Hello,

We supply drive packages to machine builders, who bolt the motor to a gearbox or a ball screw. We need an AC servo motor with a built-in holding brake and position feedback, for axes that start and stop all day and must stay put when the power is off. We expect to take 3,000 a year.

It runs from a 460 V three-phase servo drive and gives 34 N m at stall, 81 N m peak, 7.9 kW and up to 3,800 rpm. Rotor inertia must stay below 0.004 kg m². The shaft carries 106 kg radially at the middle of its extension, or 400 N along its axis, for 20,000 hours at 3,000 rpm. In a jam it sees 1,500 N at the same point together with peak torque. The brake holds 28 N m with the supply off, and releases on 24 V DC, plus or minus 10 per cent.

The mounting is IEC 60072 FF165: four 12 mm holes on a 165 mm circle and a 130 j6 pilot. The shaft is plain, 32 k6, ends 80 mm from the mounting face and has an M12 threaded centre. Behind that face we have 420 mm of length, 160 mm of width and 200 mm of height, connectors included. The limit on mass is 32 kg.

Our cables have bayonet plugs with MIL-DTL-26482 shells and come from the shaft side, on top: size 16 with 4 contacts for power, size 16 with 19 contacts for feedback, size 10 for the brake. The drive reads a multi-turn absolute signal with 1,024 sine and cosine periods a turn, and a contact that opens when the winding overheats.

The motor lies level indoors, in air of up to 40 °C, on a metal plate 305 mm square, without forced cooling. Protection is IP51. Our fitters must be able to change the encoder on the machine without cutting a lead.

We understand that you machine, grind, wind, weld and heat treat, and have suppliers for castings, forgings, pressings, mouldings, extrusions, sintered parts, rubber and catalogue parts.

**Design reasoning**

**What the axis asks of the motor**

The lasting shaft load is 106 × 9.81 = 1,040 N, 40 mm ahead of the mounting face. The jam case is 1,500 N there with 81 N m. The third case is heat: 7.9 kW all day without a fan. The inertia and width limits call for a slim motor; 420 mm of length says how slim.

**Torque from a slim rotor**

1. *A long core, 203 mm, round a rotor with surface magnets.* Torque goes with diameter² × length, inertia with diameter⁴ × length. A core of half the length needs a rotor 1.4 times as wide, with twice the inertia, about 0.007 kg m². The chosen rotor has a 60 mm steel core (0.0020), 1.02 kg of magnets at 32 mm radius (0.00105) and about 0.0005 in the rest: 0.0036 kg m².

2. *Eight poles, twelve teeth, one coil on each tooth.* A distributed winding crosses its coils at both ends and lengthens the motor. Here a coil head stands 13.5 mm off the core. Each coil has 59 turns of 1.06 mm wire; four lie in parallel in each phase, in star. With an estimated flux linkage of 0.19 Wb cold, 3,800 rpm gives 1,592 rad/s × 0.19 × √1.5 = 370 V between lines, under the drive's 460 V. Hot, at about 0.174 Wb, stall needs 34 / (1.5 × 4 × 0.174) = 32.6 A peak, or 23 A rms.

3. *One-piece laminations.* Separate teeth are easier to wind, but their joints add to the bore's error, and the running gap is only 0.57 mm. A closed ring with 4 mm slot openings lets a 3 mm winding needle through.

4. *Magnets in four steps.* Eight poles against twelve teeth cog every 15°. Four sleeves, each turned 3.75° from the last, spread that over one period. At 3,800 rpm each 32 g magnet pulls outward with 0.032 × 398² × 0.032 = 162 N; glue and a 0.4 mm aramid band hold it.

**Heat out, torque into the frame**

5. *An extruded aluminium housing shrunk on the core.* A die-cast barrel 324 mm long with 1° of draft would taper by 5.7 mm a side. The extrusion has none, and its corner reliefs make room for the mounting bolts. Losses are estimated at 405 W and cooling at 5.2 W/K, so the skin reaches 40 + 78 = 118 °C and the winding about 130 °C. Three switches in series open at 140 °C.

6. *Bond and pins behind the shrink.* Aluminium outgrows steel, so the 0.1 mm shrink is gone after 0.1 / (130 × 11.4 × 10⁻⁶) = 67 K, at 87 °C. Retaining compound then has to keep the contact against a pull of 3 N/mm²; heat cycles have to prove it before release. Two 4 mm pins can carry peak torque alone: 81 / 0.065 / 2 = 623 N each, 50 N/mm² in shear.

**Keeping the rotor central**

7. *The front bearing locates, the rear one floats.* The body grows about 0.3 mm more than the shaft. If the rear bearing located, the coupling would take up that movement. The 6207 in front takes 1,040 × 369 / 308.5 = 1,244 N, about 1,280 N with rotor weight: (25,700 / 1,280)³ / 0.18 = 45,000 hours. Circlips on both its rings take axial load. The rear 6205 slides against a wave spring.

8. *Bored registers.* The stator's seat and both end registers are bored in one setting, and the end castings centre in them on 130 j6 spigots.

9. *A 42CrMo4 shaft.* Its weakest section is the 33 mm circlip groove: 1,500 N × 52 mm = 78 N m gives 22 N/mm², and 30 N/mm² combined with peak torque.

10. *A square front flange, 143.5 mm.* A round flange for this bolt circle is 200 mm across and breaks the width limit. In the corners the bolt holes keep at least 7.1 mm of metal to the sides. Eight M5 screws reach 13.5 mm into the housing.

**Holding with the power off**

11. *A spring-applied brake between core and rear bearing.* Behind the bearing, its hub would sit on a shaft under 25 mm, and the rear casting would grow by the brake's 45.6 mm. Six springs press with 6 × 230 = 1,380 N on a disc with two faces, at a mean radius of 36.9 mm: 41 N m at a friction coefficient of 0.4, 30 N m at 0.3. The coil draws 31 W, 1.3 A.

**Encoder and leads at the open rear**

12. *The encoder hangs on a spring-strip tether.* Bolted down rigidly, its bearings would fight the motor's. The tether gives along and across the axis, but resists turning.

13. *Plugs inside the rear pocket.* Leads soldered straight through would have to be cut for service. The receptacles are wired on the bench, and their pigtails drop through a window in the roof to keyed plugs. Power leads are 4 mm². The earth lead has its own screw. The two large receptacles stand 31.5 mm apart, for flanges of 31 mm.

**Making, at 3,000 a year**

- Housing: 6063 extrusion, sawn, bored and tapped.
- Front flange, rear housing: A356, gravity cast with draft and 1.2 mm of stock, then turned and drilled.
- Rear cover, connector housing: A380, die cast; joint and sealing faces, fits and the connector housing's holes are machined.
- Laminations: M270-35A from a progressive die, 1.74 million a year.
- Rotor sleeves: sintered with their ribs and indexing pips, then bored.
- Insulators, wiring carrier, ring trays: moulded PPS-GF40, for the heat.
- Phase rings stamped, star ring laser cut, in copper.
- Brake body turned, armature and fixed plate laser cut and ground, all in S235. Disc pressed in phenolic compound, then faced and broached.
- Bought: bearings, circlips, seals, magnets, encoder, receptacles, plugs, thermal switches, the wave spring, pins, screws, lifting eyes and hot-surface signs.

**Assembly and service**

1. Bond the core, add liners and end insulators, wind, fit switches and rings, weld the coil ends.
2. Lower the hot housing over the coated core, press in the pins, pot the winding.
3. Shrink one balance ring and the sleeves on the shaft; bond the magnets, shrink on the other ring and wind the band; shrink on the keyed brake hub; magnetise and balance.
4. Fit the front bearing and rotor to the flange, then guide the rotor into the stator.
5. Slide on the brake, press on the rear bearing, fit the rear housing.
6. Fit sockets and encoder, then the connector housing; join the plugs and close the cover.

To change the encoder, a fitter removes four cover screws, the plug, the central screw and four tether screws, moves the tether to the new encoder and sets its zero.

**Check against the brief**

- 34 and 81 N m, 3,800 rpm: to be tested; the flux is an estimate.
- 7.9 kW in 40 °C air: to be tested. Only about 10 K separates the winding from its switches.
- Inertia: met, 0.0036 kg m² against 0.004, with the sintered sleeves counted as solid steel.
- Radial life: met for fatigue, 45,000 hours in the bearing, and 15.3 × 5 = 77 N/mm² in the shaft's notched groove, which stands over 300; grease life at this heat to be worked out from the bearing maker's curves before release, and tested.
- 400 N axial: met. With the 140 N preload it counts as under 1,100 N radial.
- Jam load: met, 30 × 5 for the groove's notch = 150 N/mm² in the shaft, against 650 at yield when quenched and tempered, and 1,800 N on a front bearing that stands about 15,000 N at rest.
- Brake, 28 N m: to be tested; calculated 30 N m at a friction coefficient of 0.3.
- Release at 21.6 V: to be tested; estimated pull 2,050 N against 1,380 N, but only 1,520 N against 1,350 N once the gap has worn to 0.3 mm.
- Flange, shaft, feedback and overheat contact: met.
- Connectors: types and direction met. Room for the plugs isn't shown: size 16 coupling rings can exceed the 31.5 mm spacing. If the buyer's do, the connector housing must be widened before release.
- Length 378 mm, height 177.6 mm, width 143.5 mm (155 mm with the eyes turned outward): met by the motor, but not with the guard described below.
- Mass: about 28 kg, met on estimate; to be weighed.
- IP51: to be tested. The shaft has no seal beyond the bearing's non-contact ones.
- Encoder change: met.

Weak spots: a hot brake holds less than stall torque, and its teeth and notches allow about 0.3° of play. A hanging load could sink when the power goes, and sliding friction, which is lower, has to catch it: it must put no more than 20 N m on the shaft, two thirds of the hot brake's 30 N m. Above that, or with people beneath, its axis needs a second brake. A leaflet in each motor's box, not in the model yet, has to tell the machine builders so. The skin can burn a hand: the housing has a hot-surface sign on each side, since the cables run over its top. Where a hand can reach it, the leaflet must also demand a perforated guard on the machine, with which the cooling has to be tested. The guard must stand well clear, since in the 8 mm that the width limit leaves at each side it would choke the cooling. So it breaks that limit. The encoder pocket may reach 116 °C. Many motor encoders end at 115 °C, so this one is specified for 120 °C, which leaves only 4 K: the cooling test has to measure the pocket too. Peaks of 60 A rms exceed the power receptacle's 40 A and the phase plug's 45 A, and must stay short: the leaflet is to set the drive's I²t limit to the measured stall current, about 23 A rms, and the contacts' heating at peak has to be tested. A potted stator can't be rewound. The front lifting eye must come out to let in a mounting bolt.

**Open points**

These trials are still to be run, and the model that follows can't show them:

- Cooling with a guard in place: holds up release.
- Heat cycles on the bond between core and housing: hold up release.
- Stall current, to which the drive's limit is set, and the contacts' heating at peak: hold up release.
- Catching a falling load in the brake test, to confirm the limit for hanging loads: must be done by the first delivery, but doesn't hold up release.

Four answers from the buyer aren't in yet, and hold up release: whether a hanging load puts over 20 N m on the shaft, whether a guard wider than 160 mm has room, how long and how often peaks last, and how wide the coupling rings of the size 16 plugs are.

design.py (build123d, millimetres) builds the pieces and their assembly, and ends with product, the parts list, where each made piece names the folder of its shop programs. Its other words: bodies: what moves as one, the first standing still; joins: how the copies of a body hold; joints: a tree, each at 0 in the pose drawn; after: joints that move first; flexible: thin and springy; stops: copies that meet at the end of a range; springs: their two ends; cables: drawn only; order: each copy with the way it comes from, and how far; show: about six seconds of the product at work; stands: false if it is held, hung or bolted down; mounted: what a wall, door or bench holds; in_place: wound, tied or threaded where it sits; carries: the load of its use; yearly: how many are made in a year; spec: the ratings, loads, sizes and flows of such a product; drives: what moves each axis; tools: tool points with their payload; tolerances: datums, sizes and fits that matter, by piece. Part 1 of 3:

FILE: design.py
"""Low-inertia AC servo motor: 165 mm flange, 203 mm stack, 24 V holding brake, multi-turn encoder.

Each piece is built about its own z axis, which is the motor's axis and points to the rear; its y is up.
A station (a name that ends in _AT) is a distance behind the mounting face.
"""

from functools import cache
from math import atan, cos, degrees, hypot, radians, sin, sqrt, tan

from build123d import *


# ---- Frame
FRAME = 143.5
HALF = FRAME / 2
STOCK, DIE_STOCK = 1.2, 0.8  # machining stock on gravity castings and on pressure die castings
DRAFT = 1.0
LEAD_IN = 0.5
EDGE_BREAK = 0.3
SPIGOT_D, SPIGOT_BORE, SPIGOT_L, SPIGOT_PLAY = 130, 122, 6, 0.08
REGISTER_PLAY, REGISTER_BAND = 0.01, 0.025  # flange and rear housing centre the rotor: their spigots are j6, drawn at the lower limit, in H7 registers
SEAL_CORD, SEAL_GROOVE_W, SEAL_GROOVE_DEPTH, SEAL_LAND = 2, 2.7, 1.6, 1.5  # O-ring grooves to ISO 3601-2
SEAL_MIDDLE = SEAL_LAND + SEAL_GROOVE_W / 2
DOWEL_D, DOWEL_L, DOWEL_SUNK, DOWEL_SLIP, DOWEL_XY = 4, 10, 6, 4.2, (24, -67)
PITCH, CLEARANCE, TAP_RUN_OUT = {3: 0.5, 4: 0.7, 5: 0.8, 6: 1, 12: 1.75}, {3: 3.4, 4: 4.5, 5: 5.5}, 3
FORWARD = Rot(0, 180, 0)

# ---- Front flange: IEC 60072 FF165
FLANGE_T, FLANGE_R = 14, 10
BOLT_CIRCLE, BOLT_HOLE = 165, 12
PILOT_D, PILOT_BORE, PILOT_H = 130, 119, 3.4
BOSS_D, BOSS_FOOT_D, BOSS_STEP, RECESS_DEPTH = 81, 87, 3.5, 13
RIB_W, RIB_TOP = 19, 0.5
RECESS_DRAFT = 2
TAG_ARC, TAG_W, TAG_AT, TAG_ANGLE = 26, 9, 2.5, 264  # the small label on the wall of the recess
FLANGE_WEB, FRONT_HUB_D, FRONT_HUB_BORE, FRONT_HUB_END = 4.5, 82, 64, 32
RIB_CORE_W, RIB_CORE_R0, RIB_CORE_R1 = 10, 43, 59
FRONT_SCREW_OUT, FRONT_SCREW_SIDE, FRONT_SCREW_L = 65.5, 42, 20
POCKET_R, POCKET_DEPTH = 6.5, 7.5
FRONT_SCREWS = [(sx * a, sy * b) for a, b in ((FRONT_SCREW_OUT, FRONT_SCREW_SIDE), (FRONT_SCREW_SIDE, FRONT_SCREW_OUT)) for sx in (1, -1) for sy in (1, -1)]

# ---- Bearings and circlips
FRONT_BORE, FRONT_OD, FRONT_W, FRONT_RING_D = 35, 72, 17, 47  # ISO 15, size 6207
FRONT_BEARING_AT = 12
FRONT_SEAT_FIT = 0.03  # the outer ring is pressed into an N7 seat
BORE_CLIP_T, BORE_CLIP_D, BORE_CLIP_BEVEL, BORE_CLIP_BEVEL_W = 2.5, 75, 15, 2  # DIN 472, 72 x 2.5, in its bevelled form
BORE_CLIP_GROOVE_D, BORE_CLIP_UNDERCUT = 76.5, 0.2  # the clip has room to spring on, and bears on the ring alone
CREEP_GROOVE_DEPTH, FRONT_CREEP_AT, REAR_CREEP_AT = 1.75, 21, 329  # an O-ring in each seat keeps the outer ring from creeping when hot
SHAFT_CLIP_T, SHAFT_CLIP_GROOVE_D, SHAFT_CLIP_GROOVE_W = 1.5, 33, 1.6  # DIN 471, 35 x 1.5
REAR_BORE, REAR_OD, REAR_W, REAR_RING_D = 25, 52, 15, 33.6  # ISO 15, size 6205
REAR_BEARING_AT, REAR_SLIDING_FIT = 321.5, 0.02  # the outer ring floats in an H7 bore as the housing warms
LIP_SUNK, LIP_T, LIP_LAP, LIP_PLAY = 0.6, 1, 1, 0.1  # the bearings' seals
WAVE_OD, WAVE_ID, WAVE_T, WAVE_ROOM, WAVE_PRELOAD = 51, 43, 0.5, 2, 0.2

# ---- Housing
HOUSING_L = 324
LEDGE, RELIEF_R, EDGE_R = 47, 12, 2
CHANNEL_LOW, CHANNEL_HIGH, CHANNEL_DEPTH, CHANNEL_R = 17.5, 35, 6.5, 3
EXTRUDED_BORE, RELIEVED_BORE, FRONT_TAP_DEPTH, REAR_TAP_DEPTH, EYE_TAP_DEPTH = 128, 131, 15.5, 16, 12
FLUTES, FLUTE_R, FLUTE_DEPTH = 12, 3, 0.6
EYE_OUT, EYE_FRONT_AT, EYE_REAR_AT, EYE_SEAT_D, EYE_SEAT = 63, 46, 308, 13, 46.7  # the ring turns 1.5 clear of the relief's wall
EYE_OD, EYE_WIRE, EYE_RISE, EYE_COLLAR_D, EYE_COLLAR_H, EYE_THREAD_L = 29, 5, 21, 12, 5, 10
EYES, EYE_TURNS = [(EYE_OUT, EYE_FRONT_AT), (-EYE_OUT, EYE_REAR_AT)], (0, 8)
LABEL_L, LABEL_H, LABEL_T, LABEL_AT = 37, 20, 0.2, 308
SIGN_SIDE, SIGN_R, SIGN_AT = 25, 1.5, 176  # one on each side of the housing; the cables run over its top
REAR_AT = FLANGE_T + HOUSING_L

# ---- Rear housing
REAR_L, REAR_DRAFT = 34, 3.5
LUG_ROOT, LUG_TOP, LUG_R, SIDE_FLAT, SIDE_FALL = 60, 36, 5, 24, 0.8
OCTAGON_SIDE = HALF * tan(radians(22.5))
PAD_H, PAD_FRONT, PAD_REAR = HALF, 45.5, 35.5
REAR_SCREW_X, REAR_SCREW_Y, REAR_SCREW_SEAT, REAR_SCREW_L, REAR_WELL_CORE, REAR_WELL_D = 62.5, 30, 11, 25, 5.5, 8
REAR_SCREWS = [(sx * REAR_SCREW_X, sy * REAR_SCREW_Y) for sx in (1, -1) for sy in (1, -1)]
WEB_FRONT, WEB_BACK = -3, 1
REAR_HUB_D, REAR_HUB_END, REAR_LIP_BORE = 62, 6, 42
POST_D, POST_RIB, POST_SEAT_D, POST_SEAT, SMALL_TAP_DEPTH, PILOT_DEPTH, COVER_PILOT_DEPTH = 11, 4, 10, 0.5, 7.5, 9.5, 7.2
MOUTH_D, MOUTH_DEPTH = 126, 6
WEB_WINDOWS = [(44, 18, 90, 24), (49, 20, 210, 12)]  # radius, width, middle and half angle: for the small sockets, and for the phase leads
ROOF_WINDOW_W, ROOF_WINDOW_L, ROOF_WINDOW_R, ROOF_WINDOW_DEPTH, ROOF_WINDOW_AT = 52, 14, 5.5, 20, 357.5
TETHER_BOSS_X, TETHER_BOSS_Y, TETHER_BOSS_TOP, EARTH_BOSS_R, EARTH_BOSS_ANGLE, SMALL_BOSS_D, SMALL_BOSS_TOP = 33, 10, 12, 51, 168, 9, 7
COVER_AT = REAR_AT + REAR_L

# ---- Rear cover
COVER_H, COVER_RIM, COVER_INSET, COVER_WALL, COVER_DOME_D, COVER_PILOT_BORE = 6, 3, 1.5, 2.5, 120, 118
COVER_SCREW_X, COVER_SCREW_Y, COVER_SCREW_L = 26, 63.5, 9.5
COVER_SCREWS = [(sx * COVER_SCREW_X, sy * COVER_SCREW_Y) for sx in (1, -1) for sy in (1, -1)]
TAPPING_PILOT, TAPPING_CLEAR = 2.8, 4
PRY_W, PRY_DEPTH, PRY_R, PRY_ANGLE = 10, 1.2, 65, 45

# ---- Connector housing: its x runs to the rear from its front face, its z up from its sole
BOX_AT, BOX_L, BOX_H, BOX_REAR_H, BOX_BROW = 334, 38, 32.5, 10, 6.5
BOX_FRONT, BOX_REAR, BOX_R, BOX_DRAFT = 44.5, 35.5, 2, 1.5
BOX_WALL, BOX_FRONT_WALL = 3, 7  # the front wall reaches 3 onto the pad, so that the seal lies on that one face
FEEDBACK_Y, POWER_Y, BRAKE_Y = -28, 3.5, 31.5
BOX_SCREWS, BOX_WELL_D = [(12, (FEEDBACK_Y + POWER_Y) / 2), (28, -31), (28, 31)], 7.5
BOX_SCREW_SEAT, BOX_SCREW_L, BOX_BOSS_D = 14, 25, 9.5
FOOT_D, FOOT_SEAT_D, FOOT_SUNK = 6.5, 6.7, 1  # three bare feet locate the housing, earth it and set the squeeze of its seal
GASKET_T, BEAD_H, BEAD_W, GASKET_GAP, GROMMET_WALL, GROMMET_END_R = 1.2, 2, 1.5, 1.6, 1.2, 60.5
BOX_SOLE, FOOT_L = PAD_H + GASKET_GAP, GASKET_GAP + FOOT_SUNK
SOCKET_Z, SOCKET_FLANGE_T = 16, 4
WEB_SLOT_L, WEB_SLOT_W, WEB_SLOT_DEPTH = 20, 2.6, 5
SOCKET_BACK, SOCKET_HOLE_DEPTH, SOCKET_SCREW_L, SOCKET_PILOT, SOCKET_PILOT_DEPTH = 8, 8.5, 9.5, 2.3, 6.1
# Bayonet receptacles to MIL-DTL-26482, shell sizes 16 and 10: flange, hole spacing, panel hole, barrel, bayonet pins
SHELL_16, SHELL_10 = (31, 24.6, 24, 25.4, 27), (23.8, 18.3, 15, 15, 16.6)
SOCKETS = [(FEEDBACK_Y, SHELL_16), (POWER_Y, SHELL_16), (BRAKE_Y, SHELL_10)]
SOCKET_SCREWS = [(y + a * shell[1] / 2, SOCKET_Z + b * shell[1] / 2) for y, shell in SOCKETS for a in (1, -1) for b in (1, -1)]
SHELL_L, CAP_WALL, CAP_GAP, CAP_L, CAP_CATCH, CAP_RIM = 11, 1, 3, 16, 0.4, 4
WASHER_T, BOX_WASHER, GROUND_WASHER = 0.5, (3.7, 7), (4.3, 8)  # bore and outside

# ---- Stator
SLOTS, LAMINATIONS, LAMINATION_T = 12, 580, 0.35
STACK_AT, STACK = 47, 203
STACK_END_AT = STACK_AT + STACK
# The core is coated with retaining compound, shrunk in and pinned. The shrink alone lasts to 87 C; at 118 C the bond holds the housing down on the core
# with a pull of 3 N/mm2, and the two pins could carry the peak torque alone, with 620 N each.
STATOR_D, STATOR_BORE, SHRINK = 130, 70, 0.1
STATOR_PIN_L, STATOR_PIN_SUNK, PIN_NOTCH_DEPTH, PIN_RELIEF_W, POCKET_LAMINATIONS = 8, 1, 2.5, 5, 16
STATOR_PIN_HOLE = 3.98  # reamed under size, so that the m6 pins stay tight in the hot housing
PIN_POCKETS = [LAMINATIONS // 4, LAMINATIONS * 3 // 4]
NOTCHED = [middle + k for middle in PIN_POCKETS for k in range(-POCKET_LAMINATIONS // 2, POCKET_LAMINATIONS // 2)]
STATOR_PINS_AT = [STACK_AT + middle * LAMINATION_T for middle in PIN_POCKETS]
SLOT_PITCH = 360 / SLOTS
TOOTH_W, SLOT_TOP, SLOT_BOTTOM, SLOT_OPENING, TIP_R = 10, 38, 57, 4, 36.5  # the opening passes a winding needle of 3
PEG_CIRCLE, PEG_ANGLES, PEG_HOLE, PEG_D, PEG_L = 118, (60, 120, 240, 300), 3, 2.8, 3
SLOT_CORNER_R, LINER_T, LINER_PLAY, LINER_OVER, LINER_END_PLAY, LINER_MOUTH = 1, 0.3, 0.1, 3.5, 0.2, 4.6  # 3.8 of creepage from coil to core
LINING = LINER_PLAY + LINER_T
INSULATOR_D, INSULATOR_WALL_R, INSULATOR_WALL, INSULATOR_H = 127, 59.6, 1.5, 14.5
SPOKE_H, SPOKE_R, SPOKE_WALL, GUARD_R, GUARD_W, GUARD_H, NOTCH = 6, 2, 1.8, 35.7, 13, 9, (4, 2)
COIL_FROM, COIL_TO, COIL_GAP, WIRE_D = 38.7, 56, 2, 1.06  # 59 turns a tooth, with a lane of 4 for the needle; the four coils of a phase lie in parallel
EAVES_FROM, EAVES_TO = COIL_FROM + 0.5, COIL_TO - 0.5
TAIL_R, TAIL_SIDE, TAIL_HOLE = 54, 4, 1.6
CARRIER_AT = STACK_END_AT + INSULATOR_H
CARRIER_BORE, CARRIER_T, CARRIER_SKIRT, CARRIER_PLAY = 74, 1.5, 3, 0.8
HUB_FILLET, HUB_GROOVE_W, SKIRT_FILLET, STEP_FILLET = CARRIER_T / 2, 1.8, 0.5, 0.15  # the last two clear the end insulator and the star ring
BUS_OD, BUS_ID, BUS_T, BUS_TAB_W, BUS_HOLE = 96, 84, 1.2, 3.8, 1.2
TERMINAL_R, TERMINAL_W, TERMINAL_HOLE, TERMINAL_ANGLE = 58.5, 5.8, 2.8, SLOT_PITCH / 2  # the hole takes the stripped end of a 4 mm2 lead
SEPARATOR_LAP, SEPARATOR_T, SEPARATOR_PLAY = 3, 1, 0.3  # each ring lies in a groove of its own, with 4 of creepage to the next
CARRIER_HUB_D = CARRIER_BORE + 2 * CARRIER_T
BUS_AT = [CARRIER_AT + CARRIER_T + k * (BUS_T + SEPARATOR_T) for k in range(4)]
TAIL_END = BUS_AT[-1] + BUS_T + 0.8 - STACK_AT
PHASE_ANGLES = [180 + k * SLOT_PITCH for k in range(3)]
SWITCH_L, SWITCH_W, SWITCH_T, SWITCH_R, SWITCH_COILS = 14, 7, 3.5, 42.5, (2, 3, 4)  # one on a coil of each phase
SWITCH_LEAD_R, SWITCH_LEAD_OUT, SWITCH_LEAD_HOLE = 56.5, 5.5, 3.5
POTTING_FROM_AT, POTTING_TO_AT, POTTING_BORE, POTTING_EASED = 32.5, 275.5, 70.2, (9, 3)

# ---- Shaft: extension to IEC 60072, 32 k6 x 80, with a DIN 332-D M12 centre
SHAFT_D, SHAFT_OUT, SHOULDER_AT = 32, 80, -3
END_THREAD_D, END_THREAD_L, END_RECESS_D, END_RECESS_L, END_CONE_D = 12, 28, 13, 5, 15.5
COLLAR_D, SEAT_D, NECK_D, HUB_SEAT_D, STUB_D = 45, 40, 35, 30, 18
SEAT_END_AT, SHAFT_END_AT, ENCODER_TAP_DEPTH = 259, 344, 20
PRESS, BEARING_PRESS = 0.05, 0.01
HUB_KEY = (8, 7, 18, 4)  # DIN 6885 A: width, height, length, depth in the shaft
KEYWAY_OVER = 3.3  # DIN 6885

# ---- Rotor
POLES, MAGNET_STEPS, SKEW = 8, 4, 3.75
SLEEVE_D, SLEEVE_L, SLEEVE_RIB_H, SLEEVE_STOCK = 60, STACK / MAGNET_STEPS, 1.2, 0.3
PIP_CIRCLE, PIP_D, PIP_H, PIP_PLAY, PIP_DRAFT, PIP_HOLE, PIP_HOLE_DEPTH = 50, 4, 1.2, 0.1, 12, 4.5, 2
MAGNET_T, MAGNET_W, MAGNET_L, MAGNET_PLAY, GLUE = 4, 21, 50.5, 0.2, 0.03
BAND_T, BALANCE_D, BALANCE_T, BALANCE_SHRINK = 0.4, 68, 8, 0.09  # aluminium on steel: it stays tight to 200 C
BALANCE_BORE = SEAT_D + PRESS - BALANCE_SHRINK

# ---- Brake
BRAKE_D, BRAKE_BORE, BRAKE_L, BRAKE_SEAT_AT = 110, 31.5, 26, 322  # the bore is less than the bearing's inner ring, and draws that off for service
BRAKE_PILOT_D, BRAKE_PILOT_L = 60, 2
WINDOW_ID, WINDOW_OD, WINDOW_DEPTH, BRAKE_COIL_L = 55, 83, 15.5, 14.8  # the floor carries the flux past the pilot's recess; the coil's sizes include its tape
BRAKE_CIRCLE, BRAKE_GAP, ARMATURE_T, DISC_T, DISC_STOCK, PLATE_T = 96, 0.2, 9.7, 5, 0.4, 4.7
DISC_BOSS_D, DISC_BOSS_L, TOOTH_LEAD_IN, TOOTH_STOCK = 63, 4, 1.5, 0.3
SPACER_D, SPACER_BORE, SPACER_CHAMFER, SPACER_PLAY, NOTCH_STOCK, BRAKE_TAP_DEPTH = 9, 5.2, 0.3, 0.08, 0.25, 13
SPACER_L = BRAKE_GAP + ARMATURE_T + DISC_T  # as plated; each set is matched to its measured armature and disc, within 0.02
SPACER_ANGLES, MOUNT_ANGLES, SPRING_ANGLES = [90, 210, 330], [30, 150, 270], range(0, 360, 60)
SPRING_OD, SPRING_WIRE, SPRING_COILS, SPRING_FREE, SPRING_POCKET_D, SPRING_POCKET = 10, 2, 6.5, 25.9, 11, 21
ARMATURE_BORE, PLATE_BORE, DISC_D, PLATE_SCREW_L, PLATE_SCREW_HEAD, MOUNT_SCREW_L = 32, 66, 85, 30, 11.2, 25
HUB_MODULE, HUB_TEETH, HUB_L, HUB_AT, HUB_BACKLASH = 2, 26, 20, 265.5, 0.08
HUB_PITCH_R = HUB_MODULE * HUB_TEETH / 2
HUB_TIP_R, HUB_ROOT_R = HUB_PITCH_R + HUB_MODULE, HUB_PITCH_R - 1.25 * HUB_MODULE
HUB_KEY_AT = HUB_AT + HUB_L / 2
BRAKE_LEAD_R, BRAKE_LEAD_ANGLES, BRAKE_LEAD_HOLE = 39, (65, 71), 2.5
POLE_FACE_AT = BRAKE_SEAT_AT - BRAKE_L
ARMATURE_AT = POLE_FACE_AT - BRAKE_GAP - ARMATURE_T
DISC_AT = ARMATURE_AT - DISC_T
PLATE_AT = DISC_AT - PLATE_T

# ---- Encoder
TETHER_AT, TETHER_T, TETHER_OD, TETHER_ID, TETHER_LEG_W, TETHER_BEND_R = 345, 0.3, 42, 28, 12, 1.2
TETHER_LEG_R, TETHER_END = 26, 4.5
ENCODER_AT, ENCODER_D, ENCODER_L, ENCODER_PAD_Z, ENCODER_PAD_L, ENCODER_TAP = 347, 50, 22.5, 15, 8, 7
ENCODER_SHAFT_D, ENCODER_SHAFT_L, ENCODER_SPIGOT_D, ENCODER_SPIGOT_L, ENCODER_SCREW_L = 14, 23, 8, 6, 40
ENCODER_RACE = (6.5, 12.5)
PLUG_ANGLE, PLUG_Z, PLUG_W, PLUG_T, PLUG_L, PLUG_SUNK, PLUG_GRIP = 145, 14, 10, 6, 12, 4, 0.06
PLUG_R, ENCODER_SHAFT_AT = ENCODER_D / 2 - PLUG_SUNK, SHAFT_END_AT - ENCODER_AT
TETHER_FEET = [(sx * TETHER_BOSS_X, sy * TETHER_BOSS_Y) for sx in (1, -1) for sy in (1, -1)]
TETHER_FOOT_W = 2 * (TETHER_BOSS_Y + TETHER_END)
TETHER_FOOT_Z, TETHER_SCREW_Z = REAR_AT + TETHER_BOSS_TOP - TETHER_AT, ENCODER_AT + ENCODER_PAD_Z - TETHER_AT
LUG_T, LUG_L, LUG_BARREL_D, LUG_TURN, GROUND_SCREW_L, SMALL_SCREW_L = 1, 17, 5.4, -25, 8, 6

# ---- Plugs in the encoder's pocket
BOSS_AT, EAR_T, EAR_W = REAR_AT + SMALL_BOSS_TOP, 2, 7
PHASE_PLUG_DOWN, PHASE_PLUG_T, PHASE_PLUG_W, PHASE_PLUG_PITCH, PHASE_PLUG_L, PHASE_SOCKET_L, PHASE_PLUG_SUNK = 47, 9, 25, 8, 18, 22, 10
PHASE_EARS = [(-5.5, 9), (-18.5, 9)]
SMALL_PLUG_W, SMALL_PLUG_T, SMALL_PLUG_PITCH, SMALL_PLUG_L, SMALL_SOCKET_L, SMALL_PLUG_SUNK, SMALL_EAR = 9, 6, 4, 7, 12, 5, 14.5
SMALL_SOCKETS = [((15, 37), -40), ((-15, 37), 220)]  # where each stands and which way its ear points: brake, thermal switches
PLUG_WALL = 1

# ---- Leads: outside diameters, and the lanes in which they rise through the roof window
PHASE_LEAD, BRAKE_LEAD, SWITCH_LEAD, ENCODER_LEAD, BEND = 3.4, 1.6, 1.6, 4, 3.1
FRONT_LANE, MIDDLE_LANE, REAR_LANE = ROOF_WINDOW_AT - 4, ROOF_WINDOW_AT - 0.4, ROOF_WINDOW_AT + 3.5
BRAKE_PASS_R, PHASE_PASS_R, PHASE_PASS_ANGLES = 60, 53, (198, 210, 222)
OUTER_TRACK_R, INNER_TRACK_R, TRACK_ANGLES = 57, 52.5, (48, 10, -27)
PIN_AT, PIN_UP = BOX_AT + SOCKET_BACK, BOX_SOLE + SOCKET_Z


def polar(r, angle):
    return r * cos(radians(angle)), r * sin(radians(angle))


def run(height, angle):
    """How far a face that leans by the angle moves over a height."""
    return height * tan(radians(angle))


def outline(corners, plane=Plane.XY):
    """A polygon through (x, y), or (x, y, radius) where the corner is rounded."""
    twice_area = sum(a[0] * b[1] - a[1] * b[0] for a, b in zip(corners, [*corners[1:], corners[0]]))
    with BuildSketch(plane) as shape:
        Polygon(*[c[:2] for c in corners[:: 1 if twice_area > 0 else -1]], align=None)
        for x, y, *radius in corners:
            if radius and radius[0]:
                fillet(shape.vertices().sort_by_distance((x, y, 0))[0], radius[0])
    return shape.sketch


def half_section(*corners):
    """The section (radius, z) of a turned shape."""
    return outline(corners, Plane.XZ)


def ring_section(bore, outside, z0, z1):
    return half_section((bore / 2, z0), (outside / 2, z0), (outside / 2, z1), (bore / 2, z1))


@cache
def tapped_hole(d, depth):
    """A metric thread down from z = 0, and the tap drill's hole below it."""
    drill = (d - PITCH[d]) / 2
    with BuildPart() as hole:
        revolve(half_section((0, 0), (d / 2, 0), (d / 2, -depth), (drill, -depth), (drill, -depth - TAP_RUN_OUT), (0, -depth - TAP_RUN_OUT)), Axis.Z)
    return hole.part


def mirrored(corners):
    """The right half of an outline, from bottom to top, completed by the left."""
    return [*corners, *[(-x, *rest) for x, *rest in corners[::-1]]]


def both_ways(corners):
    """The upper right quarter of an outline, completed to the right half."""
    return [*[(x, -y, *rest) for x, y, *rest in corners[::-1]], *corners]


def spigot_section(root, way, d, play):
    """What is turned off round a spigot that stands on z = root: its fit, its O-ring groove and its lead-in."""
    r, bottom = (d - play) / 2, d / 2 - SEAL_GROOVE_DEPTH
    steps = [(r, 0), (r, SEAL_LAND), (bottom, SEAL_LAND), (bottom, SEAL_LAND + SEAL_GROOVE_W), (r, SEAL_LAND + SEAL_GROOVE_W), (r, SPIGOT_L - LEAD_IN), (r - LEAD_IN, SPIGOT_L)]
    return [(x, root + way * z) for x, z in steps]


def creep_groove(outside, middle):
    """The groove for an O-ring in a bearing's seat."""
    return ring_section(outside - 1, outside + 2 * CREEP_GROOVE_DEPTH, middle - SEAL_GROOVE_W / 2, middle + SEAL_GROOVE_W / 2)


def clip_flank(r):
    """The station of the bore circlip's bevel, and of its groove's front flank, at a radius."""
    return FRONT_BEARING_AT - BORE_CLIP_T + run(r - BORE_CLIP_D / 2 + BORE_CLIP_BEVEL_W, BORE_CLIP_BEVEL)


def rounded_path(points, d):
    """The straights and bends of a lead through its corners, as (point, way) at the end of each."""
    ways = [(b - a).normalized() for a, b in zip(points, points[1:])]
    through = [(points[0], ways[0])]
    for corner, before, after in zip(points[1:], ways, ways[1:]):
        back = BEND * d * tan(radians(before.get_angle(after)) / 2)
        through += [(corner - before * back, before), (corner + after * back, after)]
    return [*through, (points[-1], ways[-1])]


# ---------------------------------------------------------------- Frame


def screw_pocket_outline(grow):
    """An open pocket for a flange screw: square toward the corner, flared toward the middle of the side."""
    r, out = POCKET_R + grow, HALF + 2
    floor, flare = FRONT_SCREW_OUT - r, FRONT_SCREW_SIDE - r * sqrt(2) + FRONT_SCREW_OUT
    return [(out, FRONT_SCREW_SIDE + r), (floor, FRONT_SCREW_SIDE + r, r - 1), (floor, flare - floor, r - 1), (out, flare - out)]


@cache
def flange_recess():
    """The four pockets between pilot, boss and ribs."""
    top = -PILOT_H - STOCK
    with BuildPart() as recess:
        revolve(half_section((BOSS_D / 2, top), (PILOT_BORE / 2, top), (PILOT_BORE / 2 - run(RECESS_DEPTH - top, RECESS_DRAFT), RECESS_DEPTH, 2), (BOSS_FOOT_D / 2 + 0.5, RECESS_DEPTH, 2),
                             (BOSS_FOOT_D / 2, BOSS_STEP + 1.5, 1.5), (BOSS_D / 2 + run(BOSS_STEP - top, 3), BOSS_STEP, 1.5)), Axis.Z)
        for angle in (45, -45):
            with BuildSketch(Plane.XY.offset(RIB_TOP)):
                Rectangle(FRAME, RIB_W, rotation=angle)
            extrude(amount=RECESS_DEPTH, taper=-2, mode=Mode.SUBTRACT)
    return recess.part


@cache
def front_flange_casting():
    back, top, floor = FLANGE_T + STOCK, -PILOT_H - STOCK, RECESS_DEPTH + FLANGE_WEB
    spigot_end, hub_end, seat = FLANGE_T + SPIGOT_L + STOCK, FRONT_HUB_END + STOCK, FRONT_BEARING_AT + FRONT_W - STOCK
    with BuildPart() as casting:
        with BuildSketch(Plane.XY.offset(back)):
            RectangleRounded(FRAME, FRAME, FLANGE_R)
        extrude(amount=-back - STOCK, taper=DRAFT)
        # Pilot in front; spigot, web and bearing hub behind
        revolve(half_section((0, top), (PILOT_D / 2 + STOCK, top), (PILOT_D / 2 + STOCK + 0.2, -STOCK, 1.5), (PILOT_D / 2 + 4, -STOCK),
                             (SPIGOT_D / 2 + 4, back), (SPIGOT_D / 2 + STOCK + 0.3, back, 1.5), (SPIGOT_D / 2 + STOCK, spigot_end),
                             (SPIGOT_BORE / 2 + 0.2, spigot_end), (SPIGOT_BORE / 2, floor, 1.5), (FRONT_HUB_D / 2 + 0.5, floor, 2), (FRONT_HUB_D / 2, hub_end), (0, hub_end)),
                             Axis.Z)
        add(flange_recess(), mode=Mode.SUBTRACT)
        # Cored bearing bore
        revolve(half_section((0, top), (FRONT_OD / 2 - STOCK, top), (FRONT_OD / 2 - STOCK - run(seat - top, 2), seat, 1.5), (FRONT_HUB_BORE / 2 - STOCK, seat),
                             (FRONT_HUB_BORE / 2 - STOCK - 0.2, hub_end), (0, hub_end)), Axis.Z, mode=Mode.SUBTRACT)
        # The ribs are hollow from behind
        with BuildSketch(Plane.XY.offset(floor)):
            with PolarLocations((RIB_CORE_R0 + RIB_CORE_R1) / 2, 4, 45):
                RectangleRounded(RIB_CORE_R1 - RIB_CORE_R0 - 1, RIB_CORE_W, 2.5)
        extrude(amount=RIB_TOP + FLANGE_WEB - floor, taper=3, mode=Mode.SUBTRACT)
        # Screw pockets
        for turn in range(0, 360, 90):
            for side in (1, -1):
                loft([outline([(x, side * y, *r) for x, y, *r in screw_pocket_outline(grow)], Plane.XY.offset(z).rotated((0, 0, turn)))
                      for z, grow in ((-STOCK, run(POCKET_DEPTH, 2)), (POCKET_DEPTH, 0))], mode=Mode.SUBTRACT)
        # Cored mounting holes
        with BuildSketch(Plane.XY.offset(-STOCK)):
            with PolarLocations(BOLT_CIRCLE / 2, 4, 45):
                Circle(BOLT_HOLE / 2 - STOCK)
        extrude(amount=back + STOCK, taper=2.5, mode=Mode.SUBTRACT)
    return casting.part


@cache
def make_front_flange():
    bore, seat = (FRONT_OD - FRONT_SEAT_FIT) / 2, FRONT_BEARING_AT + FRONT_W
    groove, undercut = BORE_CLIP_GROOVE_D / 2, FRONT_BEARING_AT + BORE_CLIP_UNDERCUT
    with BuildPart() as flange:
        add(front_flange_casting())
        # Mounting face, pilot, bearing seat and circlip groove
        revolve(half_section((0, -FLANGE_T), (FRAME, -FLANGE_T), (FRAME, 0), (PILOT_D / 2, 0), (PILOT_D / 2, LEAD_IN - PILOT_H), (PILOT_D / 2 - LEAD_IN, -PILOT_H),
                             (bore + LEAD_IN, -PILOT_H), (bore, LEAD_IN - PILOT_H), (bore, clip_flank(bore)), (groove, clip_flank(groove)), (groove, undercut),
                             (bore, undercut), (bore, seat), (FRONT_HUB_BORE / 2, seat), (FRONT_HUB_BORE / 2, FRONT_HUB_END + 2), (0, FRONT_HUB_END + 2)), Axis.Z,
                             mode=Mode.SUBTRACT)
        revolve(creep_groove(FRONT_OD, FRONT_CREEP_AT), Axis.Z, mode=Mode.SUBTRACT)
        # Joint face, spigot and hub end
        revolve(half_section((FRAME, FLANGE_T), *spigot_section(FLANGE_T, 1, SPIGOT_D, REGISTER_PLAY), (SPIGOT_BORE / 2 - 2, FLANGE_T + SPIGOT_L), (SPIGOT_BORE / 2 - 2, FRONT_HUB_END),
                             (0, FRONT_HUB_END), (0, FRONT_HUB_END + 2), (FRAME, FRONT_HUB_END + 2)), Axis.Z, mode=Mode.SUBTRACT)
        with Locations((0, 0, FLANGE_T)):
            with PolarLocations(BOLT_CIRCLE / 2, 4, 45):
                Hole(BOLT_HOLE / 2, FLANGE_T)
            with Locations(*FRONT_SCREWS):
                Hole(CLEARANCE[5] / 2, FLANGE_T - POCKET_DEPTH)
            with Locations(DOWEL_XY):
                Hole(DOWEL_SLIP / 2, DOWEL_L - DOWEL_SUNK + 1)
    return flange.part


def housing_corners():
    """The extruded section: flat top and bottom, a relief at each corner, two channels on each side."""
    quarter = [(HALF, CHANNEL_LOW, EDGE_R), (HALF - CHANNEL_DEPTH, CHANNEL_HIGH, CHANNEL_R), (HALF, CHANNEL_HIGH, 1), (HALF, LEDGE, EDGE_R), (LEDGE, LEDGE, RELIEF_R),
               (LEDGE, HALF, EDGE_R)]
    return mirrored(both_ways(quarter))


@cache
def extruded_bore():
    """The bore as extruded. Its flutes key the potting."""
    with BuildSketch() as bore:
        Circle(EXTRUDED_BORE / 2)
        with PolarLocations(EXTRUDED_BORE / 2 + FLUTE_DEPTH - FLUTE_R, FLUTES, 180 / FLUTES):
            Circle(FLUTE_R)
    return bore.sketch


def bore_relief():
    """The bore is eased between the flange's register and the stator's seat; (radius, z)."""
    start, end, ramp = SPIGOT_L + 1, STACK_AT - FLANGE_T - INSULATOR_WALL, 2
    return [(STATOR_D / 2, start), (RELIEVED_BORE / 2, start + ramp), (RELIEVED_BORE / 2, end - ramp), (STATOR_D / 2, end)]


def pin_reliefs():
    """A shallow groove in the stator's seat at each pin keeps the hole's burr off the core; (radius, z)."""
    seat, floor, half, ramp = STATOR_D / 2, RELIEVED_BORE / 2, PIN_RELIEF_W / 2, 1.5
    return [(r, station - FLANGE_T + z) for station in STATOR_PINS_AT for r, z in ((seat, -half - ramp), (floor, -half), (floor, half), (seat, half + ramp))]


@cache
def make_housing():
    bore, shoulder, register = STATOR_D / 2, STACK_END_AT - FLANGE_T, HOUSING_L - SPIGOT_L - 1
    with BuildPart() as housing:
        extrude(outline(housing_corners()), HOUSING_L)
        # The rear end's corners stand out beside the rear housing, so its edge is broken
        chamfer(housing.faces().sort_by(Axis.Z)[-1].edges(), EDGE_BREAK)
        extrude(extruded_bore(), HOUSING_L, mode=Mode.SUBTRACT)
        # Stator seat up to its shoulder, and the rear register, bored in one setting
        revolve(half_section((0, 0), (bore + LEAD_IN, 0), (bore, 1), *bore_relief(), *pin_reliefs(), (bore, shoulder), (0, shoulder)), Axis.Z, mode=Mode.SUBTRACT)
        revolve(half_section((0, register), (SPIGOT_D / 2, register), (SPIGOT_D / 2, HOUSING_L - 1), (SPIGOT_D / 2 + LEAD_IN, HOUSING_L), (0, HOUSING_L)), Axis.Z,
                mode=Mode.SUBTRACT)
        with Locations(*[Pos(x, y) * FORWARD for x, y in FRONT_SCREWS]):
            add(tapped_hole(5, FRONT_TAP_DEPTH), mode=Mode.SUBTRACT)
        with Locations(*[(x, y, HOUSING_L) for x, y in REAR_SCREWS]):
            add(tapped_hole(4, REAR_TAP_DEPTH), mode=Mode.SUBTRACT)
        with Locations((*DOWEL_XY, 0), (*DOWEL_XY, HOUSING_L)):
            Cylinder(DOWEL_D / 2, 2 * (DOWEL_SUNK + 1), mode=Mode.SUBTRACT)
        # Seats and threads for the lifting eyes
        for x, station in EYES:
            with BuildSketch(Plane((x, EYE_SEAT, station - FLANGE_T), z_dir=(0, 1, 0))):
                Circle(EYE_SEAT_D / 2)
            extrude(amount=RELIEF_R, mode=Mode.SUBTRACT)
            with Locations(Plane((x, EYE_SEAT, station - FLANGE_T), z_dir=(0, 1, 0))):
                add(tapped_hole(6, EYE_TAP_DEPTH), mode=Mode.SUBTRACT)
        # Holes in the underside for the pins that lock the stator
        with Locations(*[Plane((0, -HALF, station - FLANGE_T), z_dir=(0, -1, 0)) for station in STATOR_PINS_AT]):
            Hole(STATOR_PIN_HOLE / 2, HALF - bore + 1)
    return housing.part


def rear_outline(inset, z):
    """An octagon with a lug above and below each side."""
    a = radians(22.5)
    half, diagonal = HALF - inset, HALF + OCTAGON_SIDE - inset * sqrt(2)
    slope = (HALF + OCTAGON_SIDE - LUG_ROOT - LUG_TOP) / (HALF - LUG_ROOT)
    lug = LUG_TOP + inset * (slope - hypot(1, slope))
    root = (diagonal - lug - slope * half) / (1 - slope)
    quarter = [(half, SIDE_FLAT), (half - SIDE_FALL, lug + slope * SIDE_FALL, LUG_R - 1), (root, diagonal - root, LUG_R), (half * tan(a), half, LUG_R)]
    return outline(mirrored(both_ways(quarter)), Plane.XY.offset(z))


def socket_bosses():
    """Where the screws of the three sockets stand."""
    small = [(x + dx, y + dy) for (x, y), angle in SMALL_SOCKETS for dx, dy in [polar(SMALL_EAR, angle)]]
    return [*[(x, y - PHASE_PLUG_DOWN) for x, y in PHASE_EARS], *small]


def small_bosses():
    """Each boss in the encoder's pocket: place, top, thread and its depth."""
    return [*[(place, TETHER_BOSS_TOP, 3, SMALL_TAP_DEPTH) for place in TETHER_FEET], *[(place, SMALL_BOSS_TOP, 3, SMALL_TAP_DEPTH - EAR_T) for place in socket_bosses()],
            (polar(EARTH_BOSS_R, EARTH_BOSS_ANGLE), SMALL_BOSS_TOP, 4, SMALL_BOSS_TOP - WEB_FRONT)]


@cache
def rear_housing_casting():
    front, back, posts = -STOCK, REAR_L + STOCK, BRAKE_SEAT_AT - REAR_AT - STOCK
    hub_front = posts - BRAKE_PILOT_L
    with BuildPart() as casting:
        loft([rear_outline(0, front), rear_outline(run(REAR_L, REAR_DRAFT), back)], ruled=True)
        # Pad for the connector housing
        loft([outline(mirrored([(w, CHANNEL_HIGH), (w, h, EDGE_R)]), Plane.XY.offset(z)) for w, h, z in ((PAD_FRONT, PAD_H + STOCK + run(REAR_L, DRAFT), front),
                (PAD_REAR, PAD_H + STOCK, back))], ruled=True)
        # Spigot, web and bearing hub
        revolve(half_section((0, 0), (SPIGOT_D / 2 + 4, 0), (SPIGOT_D / 2 + 4, front), (SPIGOT_D / 2 + STOCK + 0.3, front, 1.5), (SPIGOT_D / 2 + STOCK, -SPIGOT_L - STOCK),
                             (SPIGOT_BORE / 2 + 0.2, -SPIGOT_L - STOCK), (SPIGOT_BORE / 2, WEB_FRONT, 1.5),
                             (REAR_HUB_D / 2 + 0.5, WEB_FRONT, 2), (REAR_HUB_D / 2, hub_front), (0, hub_front)), Axis.Z)
        # Encoder pocket
        revolve(half_section((0, back), (MOUTH_D / 2 - 1, back), (MOUTH_D / 2 - 1.7, WEB_BACK, 1.5), (REAR_HUB_D / 2, WEB_BACK, 1.5), (REAR_HUB_D / 2 - 0.3, REAR_HUB_END, 1),
                             (0, REAR_HUB_END)), Axis.Z, mode=Mode.SUBTRACT)
        add(rear_bearing_core(), mode=Mode.SUBTRACT)
        # Brake posts on their ribs
        with BuildSketch(Plane.XY.offset(WEB_FRONT)):
            with PolarLocations(BRAKE_CIRCLE / 2, 3, MOUNT_ANGLES[0]):
                Circle(POST_D / 2 + 0.5)
        extrude(amount=posts - WEB_FRONT, taper=2)
        with BuildSketch(Plane.XY.offset(WEB_FRONT)):
            with PolarLocations((BRAKE_CIRCLE + REAR_HUB_D) / 4 - 2, 3, MOUNT_ANGLES[0]):
                Rectangle((BRAKE_CIRCLE - REAR_HUB_D) / 2, POST_RIB + 0.5)
        extrude(amount=posts + 3 - WEB_FRONT, taper=2)
        # Bosses for the tether, the sockets and the ground lug
        for place, top, _, _ in small_bosses():
            with Locations((*place, WEB_BACK)):
                Cone(SMALL_BOSS_D / 2 + run(top + STOCK - WEB_BACK, 2.5), SMALL_BOSS_D / 2, top + STOCK - WEB_BACK, align=(Align.CENTER, Align.CENTER, Align.MIN))
        # Windows for the leads
        add(web_windows(), mode=Mode.SUBTRACT)
        # Wells for the housing screws
        with BuildSketch(Plane.XY.offset(REAR_SCREW_SEAT + STOCK)):
            with Locations(*REAR_SCREWS):
                Circle(REAR_WELL_CORE / 2)
        extrude(amount=back - REAR_SCREW_SEAT - STOCK, taper=-1.5, mode=Mode.SUBTRACT)
    return casting.part


@cache
def rear_bearing_core():
    hub_front, spring_seat = BRAKE_SEAT_AT - REAR_AT - BRAKE_PILOT_L - STOCK, REAR_BEARING_AT + REAR_W + WAVE_ROOM - REAR_AT - STOCK - 0.2
    with BuildPart() as core:
        revolve(half_section((0, hub_front), (REAR_OD / 2 - STOCK, hub_front), (REAR_OD / 2 - STOCK - 0.7, spring_seat, 1.5), (REAR_LIP_BORE / 2, spring_seat),
                             (REAR_LIP_BORE / 2 - 0.3, REAR_HUB_END), (0, REAR_HUB_END)), Axis.Z)
    return core.part


@cache
def web_windows():
    """Two kidneys through the web, wider toward the rear."""
    with BuildPart() as windows:
        with BuildSketch(Plane.XY.offset(WEB_BACK)):
            for r, width, middle, half in WEB_WINDOWS:
                SlotArc(Edge.make_circle(r, start_angle=middle - half, end_angle=middle + half), width)
        extrude(amount=WEB_FRONT - WEB_BACK, taper=4)
    return windows.part


@cache
def make_rear_housing():
    posts, spring_seat = BRAKE_SEAT_AT - REAR_AT, REAR_BEARING_AT + REAR_W + WAVE_ROOM - REAR_AT
    hub_front, bore, pilot = posts - BRAKE_PILOT_L + 0.2, (REAR_OD + REAR_SLIDING_FIT) / 2, (BRAKE_PILOT_D - SPIGOT_PLAY) / 2
    with BuildPart() as rear:
        add(rear_housing_casting())
        # Joint face, spigot, brake seat and pilot, bearing bore
        revolve(half_section((FRAME, 0), *spigot_section(0, -1, SPIGOT_D, REGISTER_PLAY), (SPIGOT_BORE / 2 - 2, -SPIGOT_L), (SPIGOT_BORE / 2 - 2, posts), (pilot, posts),
                             (pilot, hub_front + LEAD_IN),
                             (pilot - LEAD_IN, hub_front), (bore + LEAD_IN, hub_front), (bore, hub_front + LEAD_IN), (bore, spring_seat), (0, spring_seat), (0, hub_front - 2),
                             (FRAME, hub_front - 2)), Axis.Z, mode=Mode.SUBTRACT)
        revolve(creep_groove(REAR_OD, REAR_CREEP_AT - REAR_AT), Axis.Z, mode=Mode.SUBTRACT)
        # Cover face and mouth
        revolve(half_section((FRAME, REAR_L), (MOUTH_D / 2 + LEAD_IN, REAR_L), (MOUTH_D / 2, REAR_L - 1), (MOUTH_D / 2, REAR_L - MOUTH_DEPTH - 0.5),
                             (0, REAR_L - MOUTH_DEPTH - 0.5),
                             (0, REAR_L + 2), (FRAME, REAR_L + 2)), Axis.Z, mode=Mode.SUBTRACT)
        # Pad, with its window, and the seats and screw holes of the feet
        top = Plane((0, PAD_H, 0), x_dir=(1, 0, 0), z_dir=(0, 1, 0))
        with BuildSketch(top):
            Rectangle(FRAME, FRAME)
        extrude(amount=2 * STOCK, mode=Mode.SUBTRACT)
        with BuildSketch(top):
            with Locations((0, REAR_AT - ROOF_WINDOW_AT)):
                RectangleRounded(ROOF_WINDOW_W, ROOF_WINDOW_L, ROOF_WINDOW_R)
        extrude(amount=-ROOF_WINDOW_DEPTH, mode=Mode.SUBTRACT)
        with Locations(top):
            with Locations(*[(y, REAR_AT - BOX_AT - x) for x, y in BOX_SCREWS]):
                CounterBoreHole(TAPPING_PILOT / 2, FOOT_SEAT_D / 2, FOOT_SUNK, PILOT_DEPTH)
        # Holes from the rear
        with Locations((0, 0, REAR_L)):
            with Locations(*REAR_SCREWS):
                CounterBoreHole(CLEARANCE[4] / 2, REAR_WELL_D / 2, REAR_L - REAR_SCREW_SEAT, REAR_L)
            with Locations(*COVER_SCREWS):
                Hole(TAPPING_PILOT / 2, COVER_PILOT_DEPTH)
        for place, top, size, depth in small_bosses():
            with Locations((*place, top)):
                Cylinder(POST_SEAT_D / 2, 2, align=(Align.CENTER, Align.CENTER, Align.MIN), mode=Mode.SUBTRACT)
                add(tapped_hole(size, depth), mode=Mode.SUBTRACT)
        with Locations(*[(x, y, WEB_BACK) for x, y in on_brake_circle(MOUNT_ANGLES)]):
            CounterBoreHole(CLEARANCE[5] / 2, POST_SEAT_D / 2, WEB_BACK - POST_SEAT, WEB_BACK - posts)
        # Hole for the dowel
        with BuildSketch():
            with Locations(DOWEL_XY):
                Circle(DOWEL_SLIP / 2)
        extrude(amount=DOWEL_L - DOWEL_SUNK + 1, mode=Mode.SUBTRACT)
    return rear.part


@cache
def pry_notches():
    """Two notches under the cover's rim, for a blade to lift it off its O-ring."""
    with BuildPart() as notches:
        with BuildSketch(Plane.XY.offset(-DIE_STOCK)):
            with PolarLocations(PRY_R + PRY_W / 2, 2, PRY_ANGLE):
                RectangleRounded(PRY_W, PRY_W, 2)
        extrude(amount=DIE_STOCK + PRY_DEPTH, taper=8)
    return notches.part


@cache
def rear_cover_casting():
    inset, pilot_end = run(REAR_L, REAR_DRAFT) + COVER_INSET, -SPIGOT_L - DIE_STOCK
    with BuildPart() as casting:
        loft([rear_outline(inset - run(COVER_RIM + DIE_STOCK, 5), -DIE_STOCK), rear_outline(inset, COVER_RIM)], ruled=True)
        revolve(half_section((0, pilot_end), (MOUTH_D / 2 + DIE_STOCK - 0.3, pilot_end), (MOUTH_D / 2 + DIE_STOCK, -DIE_STOCK, 0.8), (MOUTH_D / 2 + 2, -DIE_STOCK),
                             (MOUTH_D / 2 + 2, COVER_RIM),
                             (COVER_DOME_D / 2 + 2, COVER_RIM, 1.5), (COVER_DOME_D / 2, COVER_H, 2), (0, COVER_H)), Axis.Z)
        revolve(half_section((0, pilot_end), (COVER_PILOT_BORE / 2 + 0.5, pilot_end), (COVER_PILOT_BORE / 2, COVER_H - COVER_WALL, 2), (0, COVER_H - COVER_WALL)), Axis.Z,
                mode=Mode.SUBTRACT)
        with BuildSketch(Plane.XY.offset(-DIE_STOCK)):
            with Locations(*COVER_SCREWS):
                Circle(TAPPING_CLEAR / 2)
        extrude(amount=COVER_RIM + DIE_STOCK, taper=-3, mode=Mode.SUBTRACT)
        add(pry_notches(), mode=Mode.SUBTRACT)
    return casting.part


@cache
def make_rear_cover():
    with BuildPart() as cover:
        add(rear_cover_casting())
        revolve(half_section((FRAME, 0), *spigot_section(0, -1, MOUTH_D, SPIGOT_PLAY), (0, -SPIGOT_L), (0, -SPIGOT_L - 2), (FRAME, -SPIGOT_L - 2)), Axis.Z, mode=Mode.SUBTRACT)
    return cover.part


@cache
def wedge_body(wall, front):
    """The connector housing's wedge, less a wall at its sides, roof and rear."""
    fall, narrowing = (BOX_H - BOX_REAR_H) / (BOX_L - BOX_BROW), (BOX_FRONT - BOX_REAR) / (BOX_L - BOX_BROW)
    rear = BOX_L - wall

    def section(x):
        past = max(x - BOX_BROW, 0)
        w, h = BOX_FRONT - wall - narrowing * past, BOX_H - wall * hypot(1, fall) - fall * past
        return outline(mirrored([(w, -DIE_STOCK), (w - run(h + DIE_STOCK, BOX_DRAFT), h, BOX_R)]), Plane.YZ.offset(x))

    with BuildPart() as wedge:
        loft([section(x) for x in (front - 1, BOX_BROW, rear) if x >= front - 1], ruled=True)
        for x, way in ((front, 1), (rear, -1)):
            extrude(outline([(x, -DIE_STOCK), (x + way * run(BOX_H + DIE_STOCK, BOX_DRAFT), BOX_H), (x - 2 * way, BOX_H), (x - 2 * way, -DIE_STOCK)], Plane.XZ), FRAME,
                    both=True, mode=Mode.SUBTRACT)
    return wedge.part


@cache
def connector_room():
    """The hollow of the connector housing, round its three screw bosses; each is joined to the nearest wall."""
    with BuildPart() as room:
        add(wedge_body(BOX_WALL, BOX_FRONT_WALL))
        with BuildSketch(Plane.XY.offset(-DIE_STOCK)):
            for place, angle in zip(BOX_SCREWS, (180, -75, 75)):
                with Locations(Pos(*place) * Rot(0, 0, angle) * Pos(BOX_BOSS_D / 2, 0)):
                    SlotCenterToCenter(BOX_BOSS_D, BOX_BOSS_D)
        extrude(amount=BOX_H, taper=-2, mode=Mode.SUBTRACT)
    return room.part

@cache
def receptacle_cores():
    """A slide cores the holes in the front wall, and a blind slot in the heavy web between the two large ones."""
    with BuildPart() as cores:
        with BuildSketch(Plane.YZ.offset(SOCKET_HOLE_DEPTH)):
            for y, shell in SOCKETS:
                with Locations((y, SOCKET_Z)):
                    Circle(shell[2] / 2 - DIE_STOCK)
        extrude(amount=-SOCKET_HOLE_DEPTH - 2, taper=-3)
        with BuildSketch(Plane.YZ.offset(WEB_SLOT_DEPTH)):
            with Locations(((FEEDBACK_Y + POWER_Y) / 2, SOCKET_Z)):
                SlotOverall(WEB_SLOT_L, WEB_SLOT_W, rotation=90)
        extrude(amount=-WEB_SLOT_DEPTH - 2, taper=-3)
    return cores.part


@cache
def connector_housing_casting():
    with BuildPart() as casting:
        add(wedge_body(0, -DIE_STOCK - 0.4))
        add(connector_room(), mode=Mode.SUBTRACT)
        with BuildSketch(Plane.XY.offset(BOX_SCREW_SEAT)):
            with Locations(*BOX_SCREWS):
                Circle(BOX_WELL_D / 2)
        extrude(amount=BOX_H, taper=-2, mode=Mode.SUBTRACT)
        add(receptacle_cores(), mode=Mode.SUBTRACT)
        # Feet
        with BuildSketch(Plane.XY.offset(-DIE_STOCK)):
            with Locations(*BOX_SCREWS):
                Circle(FOOT_D / 2 + DIE_STOCK)
        extrude(amount=-FOOT_L, taper=5)
        # The screw holes are cored, and drilled to size
        with BuildSketch(Plane.XY.offset(BOX_SCREW_SEAT)):
            with Locations(*BOX_SCREWS):
                Circle(TAPPING_CLEAR / 2 - 0.15)
        extrude(amount=-BOX_SCREW_SEAT - FOOT_L - DIE_STOCK, taper=2, mode=Mode.SUBTRACT)
    return casting.part


@cache
def make_connector_housing():
    with BuildPart() as box:
        add(connector_housing_casting())
        # Sole, feet and front face
        split(bisect_by=Plane.XY, keep=Keep.TOP)
        with BuildSketch():
            with Locations(*BOX_SCREWS):
                Circle(FOOT_D / 2)
        extrude(amount=-FOOT_L)
        split(bisect_by=Plane.YZ, keep=Keep.TOP)
        with BuildSketch(Plane.YZ):
            for y, shell in SOCKETS:
                with Locations((y, SOCKET_Z)):
                    Circle(shell[2] / 2)
        extrude(amount=SOCKET_HOLE_DEPTH, mode=Mode.SUBTRACT)
        with BuildSketch(Plane.YZ):
            with Locations(*SOCKET_SCREWS):
                Circle(SOCKET_PILOT / 2)
        extrude(amount=SOCKET_PILOT_DEPTH, mode=Mode.SUBTRACT)
        with Locations(*[(x, y, BOX_SCREW_SEAT) for x, y in BOX_SCREWS]):
            Hole(TAPPING_CLEAR / 2, BOX_SCREW_SEAT + FOOT_L)
    return box.part


def gasket_outline(inset):
    """The connector housing's outline where it stands on the pad, less an inset."""
    narrowing = (BOX_FRONT - BOX_REAR) / (BOX_L - BOX_BROW)
    half = [(x, BOX_FRONT - narrowing * (x - BOX_BROW) - inset * hypot(1, narrowing), 3 - inset) for x in (REAR_AT - BOX_AT + inset, BOX_L - inset)]
    return outline([*half, *[(x, -y, r) for x, y, r in half[::-1]]])


@cache
def make_connector_gasket():
    """A bead under the walls, on a web with a collar that lines the roof window as a grommet for the leads."""
    middle = (ROOF_WINDOW_AT - BOX_AT, 0)
    with BuildPart() as gasket:
        with BuildSketch():
            with Locations(middle):
                RectangleRounded(ROOF_WINDOW_L, ROOF_WINDOW_W, ROOF_WINDOW_R)
        extrude(amount=-ROOF_WINDOW_DEPTH, taper=0.6)
        extrude(gasket_outline(0.3), GASKET_T)
        with BuildSketch():
            add(gasket_outline((BOX_WALL - BEAD_W) / 2))
            add(gasket_outline((BOX_WALL + BEAD_W) / 2), mode=Mode.SUBTRACT)
        extrude(amount=BEAD_H)
        with BuildSketch(Plane.XY.offset(GASKET_T)):
            with Locations(middle):
                RectangleRounded(ROOF_WINDOW_L - 2 * GROMMET_WALL, ROOF_WINDOW_W - 2 * GROMMET_WALL, ROOF_WINDOW_R - GROMMET_WALL)
        extrude(amount=-ROOF_WINDOW_DEPTH - GASKET_T, taper=-0.6, mode=Mode.SUBTRACT)
        # The collar ends a little inside the encoder pocket
        with BuildSketch(Plane.YZ):
            with Locations((0, -PAD_H)):
                Circle(GROMMET_END_R)
        extrude(amount=BOX_L, mode=Mode.SUBTRACT)
        with BuildSketch():
            with Locations(*BOX_SCREWS):
                Circle(FOOT_SEAT_D / 2)
        extrude(amount=GASKET_T, mode=Mode.SUBTRACT)
    return gasket.part


@cache
def make_label():
    with BuildPart() as label:
        with BuildSketch():
            RectangleRounded(LABEL_L, LABEL_H, 2)
        extrude(amount=LABEL_T)
    return label.part


@cache
def make_hot_surface_sign():
    """A warning triangle."""
    half, up = SIGN_SIDE / 2, SIGN_SIDE * sqrt(3) / 4
    with BuildPart() as sign:
        extrude(outline([(-half, -up, SIGN_R), (half, -up, SIGN_R), (0, up, SIGN_R)]), LABEL_T)
    return sign.part


def tag_radius():
    return PILOT_BORE / 2 - run(TAG_AT + PILOT_H + STOCK, RECESS_DRAFT)


@cache
def make_flange_label():
    """It curls up from z = 0, about an axis along y."""
    r = tag_radius()
    with BuildPart() as label:
        with BuildSketch(Plane.XZ):
            with BuildLine():
                CenterArc((0, r), r - LABEL_T / 2, -90 - TAG_ARC / 2, TAG_ARC)
            trace(line_width=LABEL_T)
        extrude(amount=TAG_W / 2, both=True)
    return label.part


# ---------------------------------------------------------------- Stator


def slot_corners(inset=0):
    """A slot about the x axis, between two parallel-sided teeth; it begins at the back of the tooth tips."""
    a = radians(SLOT_PITCH / 2)

    def beside_tooth(u, v):
        return u * cos(a) + v * sin(a), v * cos(a) - u * sin(a)

    side, r = TOOTH_W / 2 + inset, SLOT_CORNER_R - inset
    half = [(TIP_R + inset * 1.1, -SLOT_OPENING / 2), (*beside_tooth(SLOT_TOP + inset * 0.5, side), r), (*beside_tooth(SLOT_BOTTOM - inset, side), r)]
    return [*half, ((SLOT_BOTTOM - inset) / cos(a), 0, r), *[(x, -y, *rest) for x, y, *rest in half[::-1]]]


def open_slot_corners():
    """The slot with its opening, which runs out into the bore."""
    return [(STATOR_BORE / 2 - 2, -SLOT_OPENING / 2), *slot_corners(), (STATOR_BORE / 2 - 2, SLOT_OPENING / 2)]


@cache
def make_lamination():
    slot = outline(open_slot_corners())
    with BuildPart() as lamination:
        with BuildSketch():
            Circle((STATOR_D + SHRINK) / 2)
            Circle(STATOR_BORE / 2, mode=Mode.SUBTRACT)
            with PolarLocations(0, SLOTS, SLOT_PITCH / 2):
                add(slot, mode=Mode.SUBTRACT)
            with Locations(*[polar(PEG_CIRCLE / 2, angle) for angle in PEG_ANGLES]):
                Circle(PEG_HOLE / 2, mode=Mode.SUBTRACT)
        extrude(amount=LAMINATION_T)
    return lamination.part


@cache
def make_notched_lamination():
    """A run of these leaves a pocket in the core for a pin."""
    with BuildPart() as lamination:
        add(make_lamination())
        with BuildSketch():
            with Locations((0, -STATOR_D / 2)):
                RectangleRounded(DOWEL_D, 2 * PIN_NOTCH_DEPTH, 0.3)
        extrude(amount=LAMINATION_T, mode=Mode.SUBTRACT)
    return lamination.part


def liner_lip():
    """Where the slot liner ends behind a tooth tip, and the way square to the film there."""
    tip, shoulder = (Vector(corner[:2]) for corner in slot_corners(LINER_PLAY)[:2])
    way = (shoulder - tip).normalized()
    return tip + way * ((SLOT_OPENING - LINER_MOUTH) / 2 / way.Y), Vector(-way.Y, way.X)


@cache
def make_slot_liner():
    length, (lip, square) = STACK + 2 * LINER_OVER, liner_lip()
    mouth = [(p.X, p.Y) for p in (lip - square * 2, lip + square)]
    with BuildPart() as liner:
        extrude(outline(slot_corners(LINER_PLAY)), length)
        extrude(outline(slot_corners(LINING)), length, mode=Mode.SUBTRACT)
        extrude(outline([*mouth, *[(x, -y) for x, y in mouth[::-1]]]), length, mode=Mode.SUBTRACT)
    return liner.part
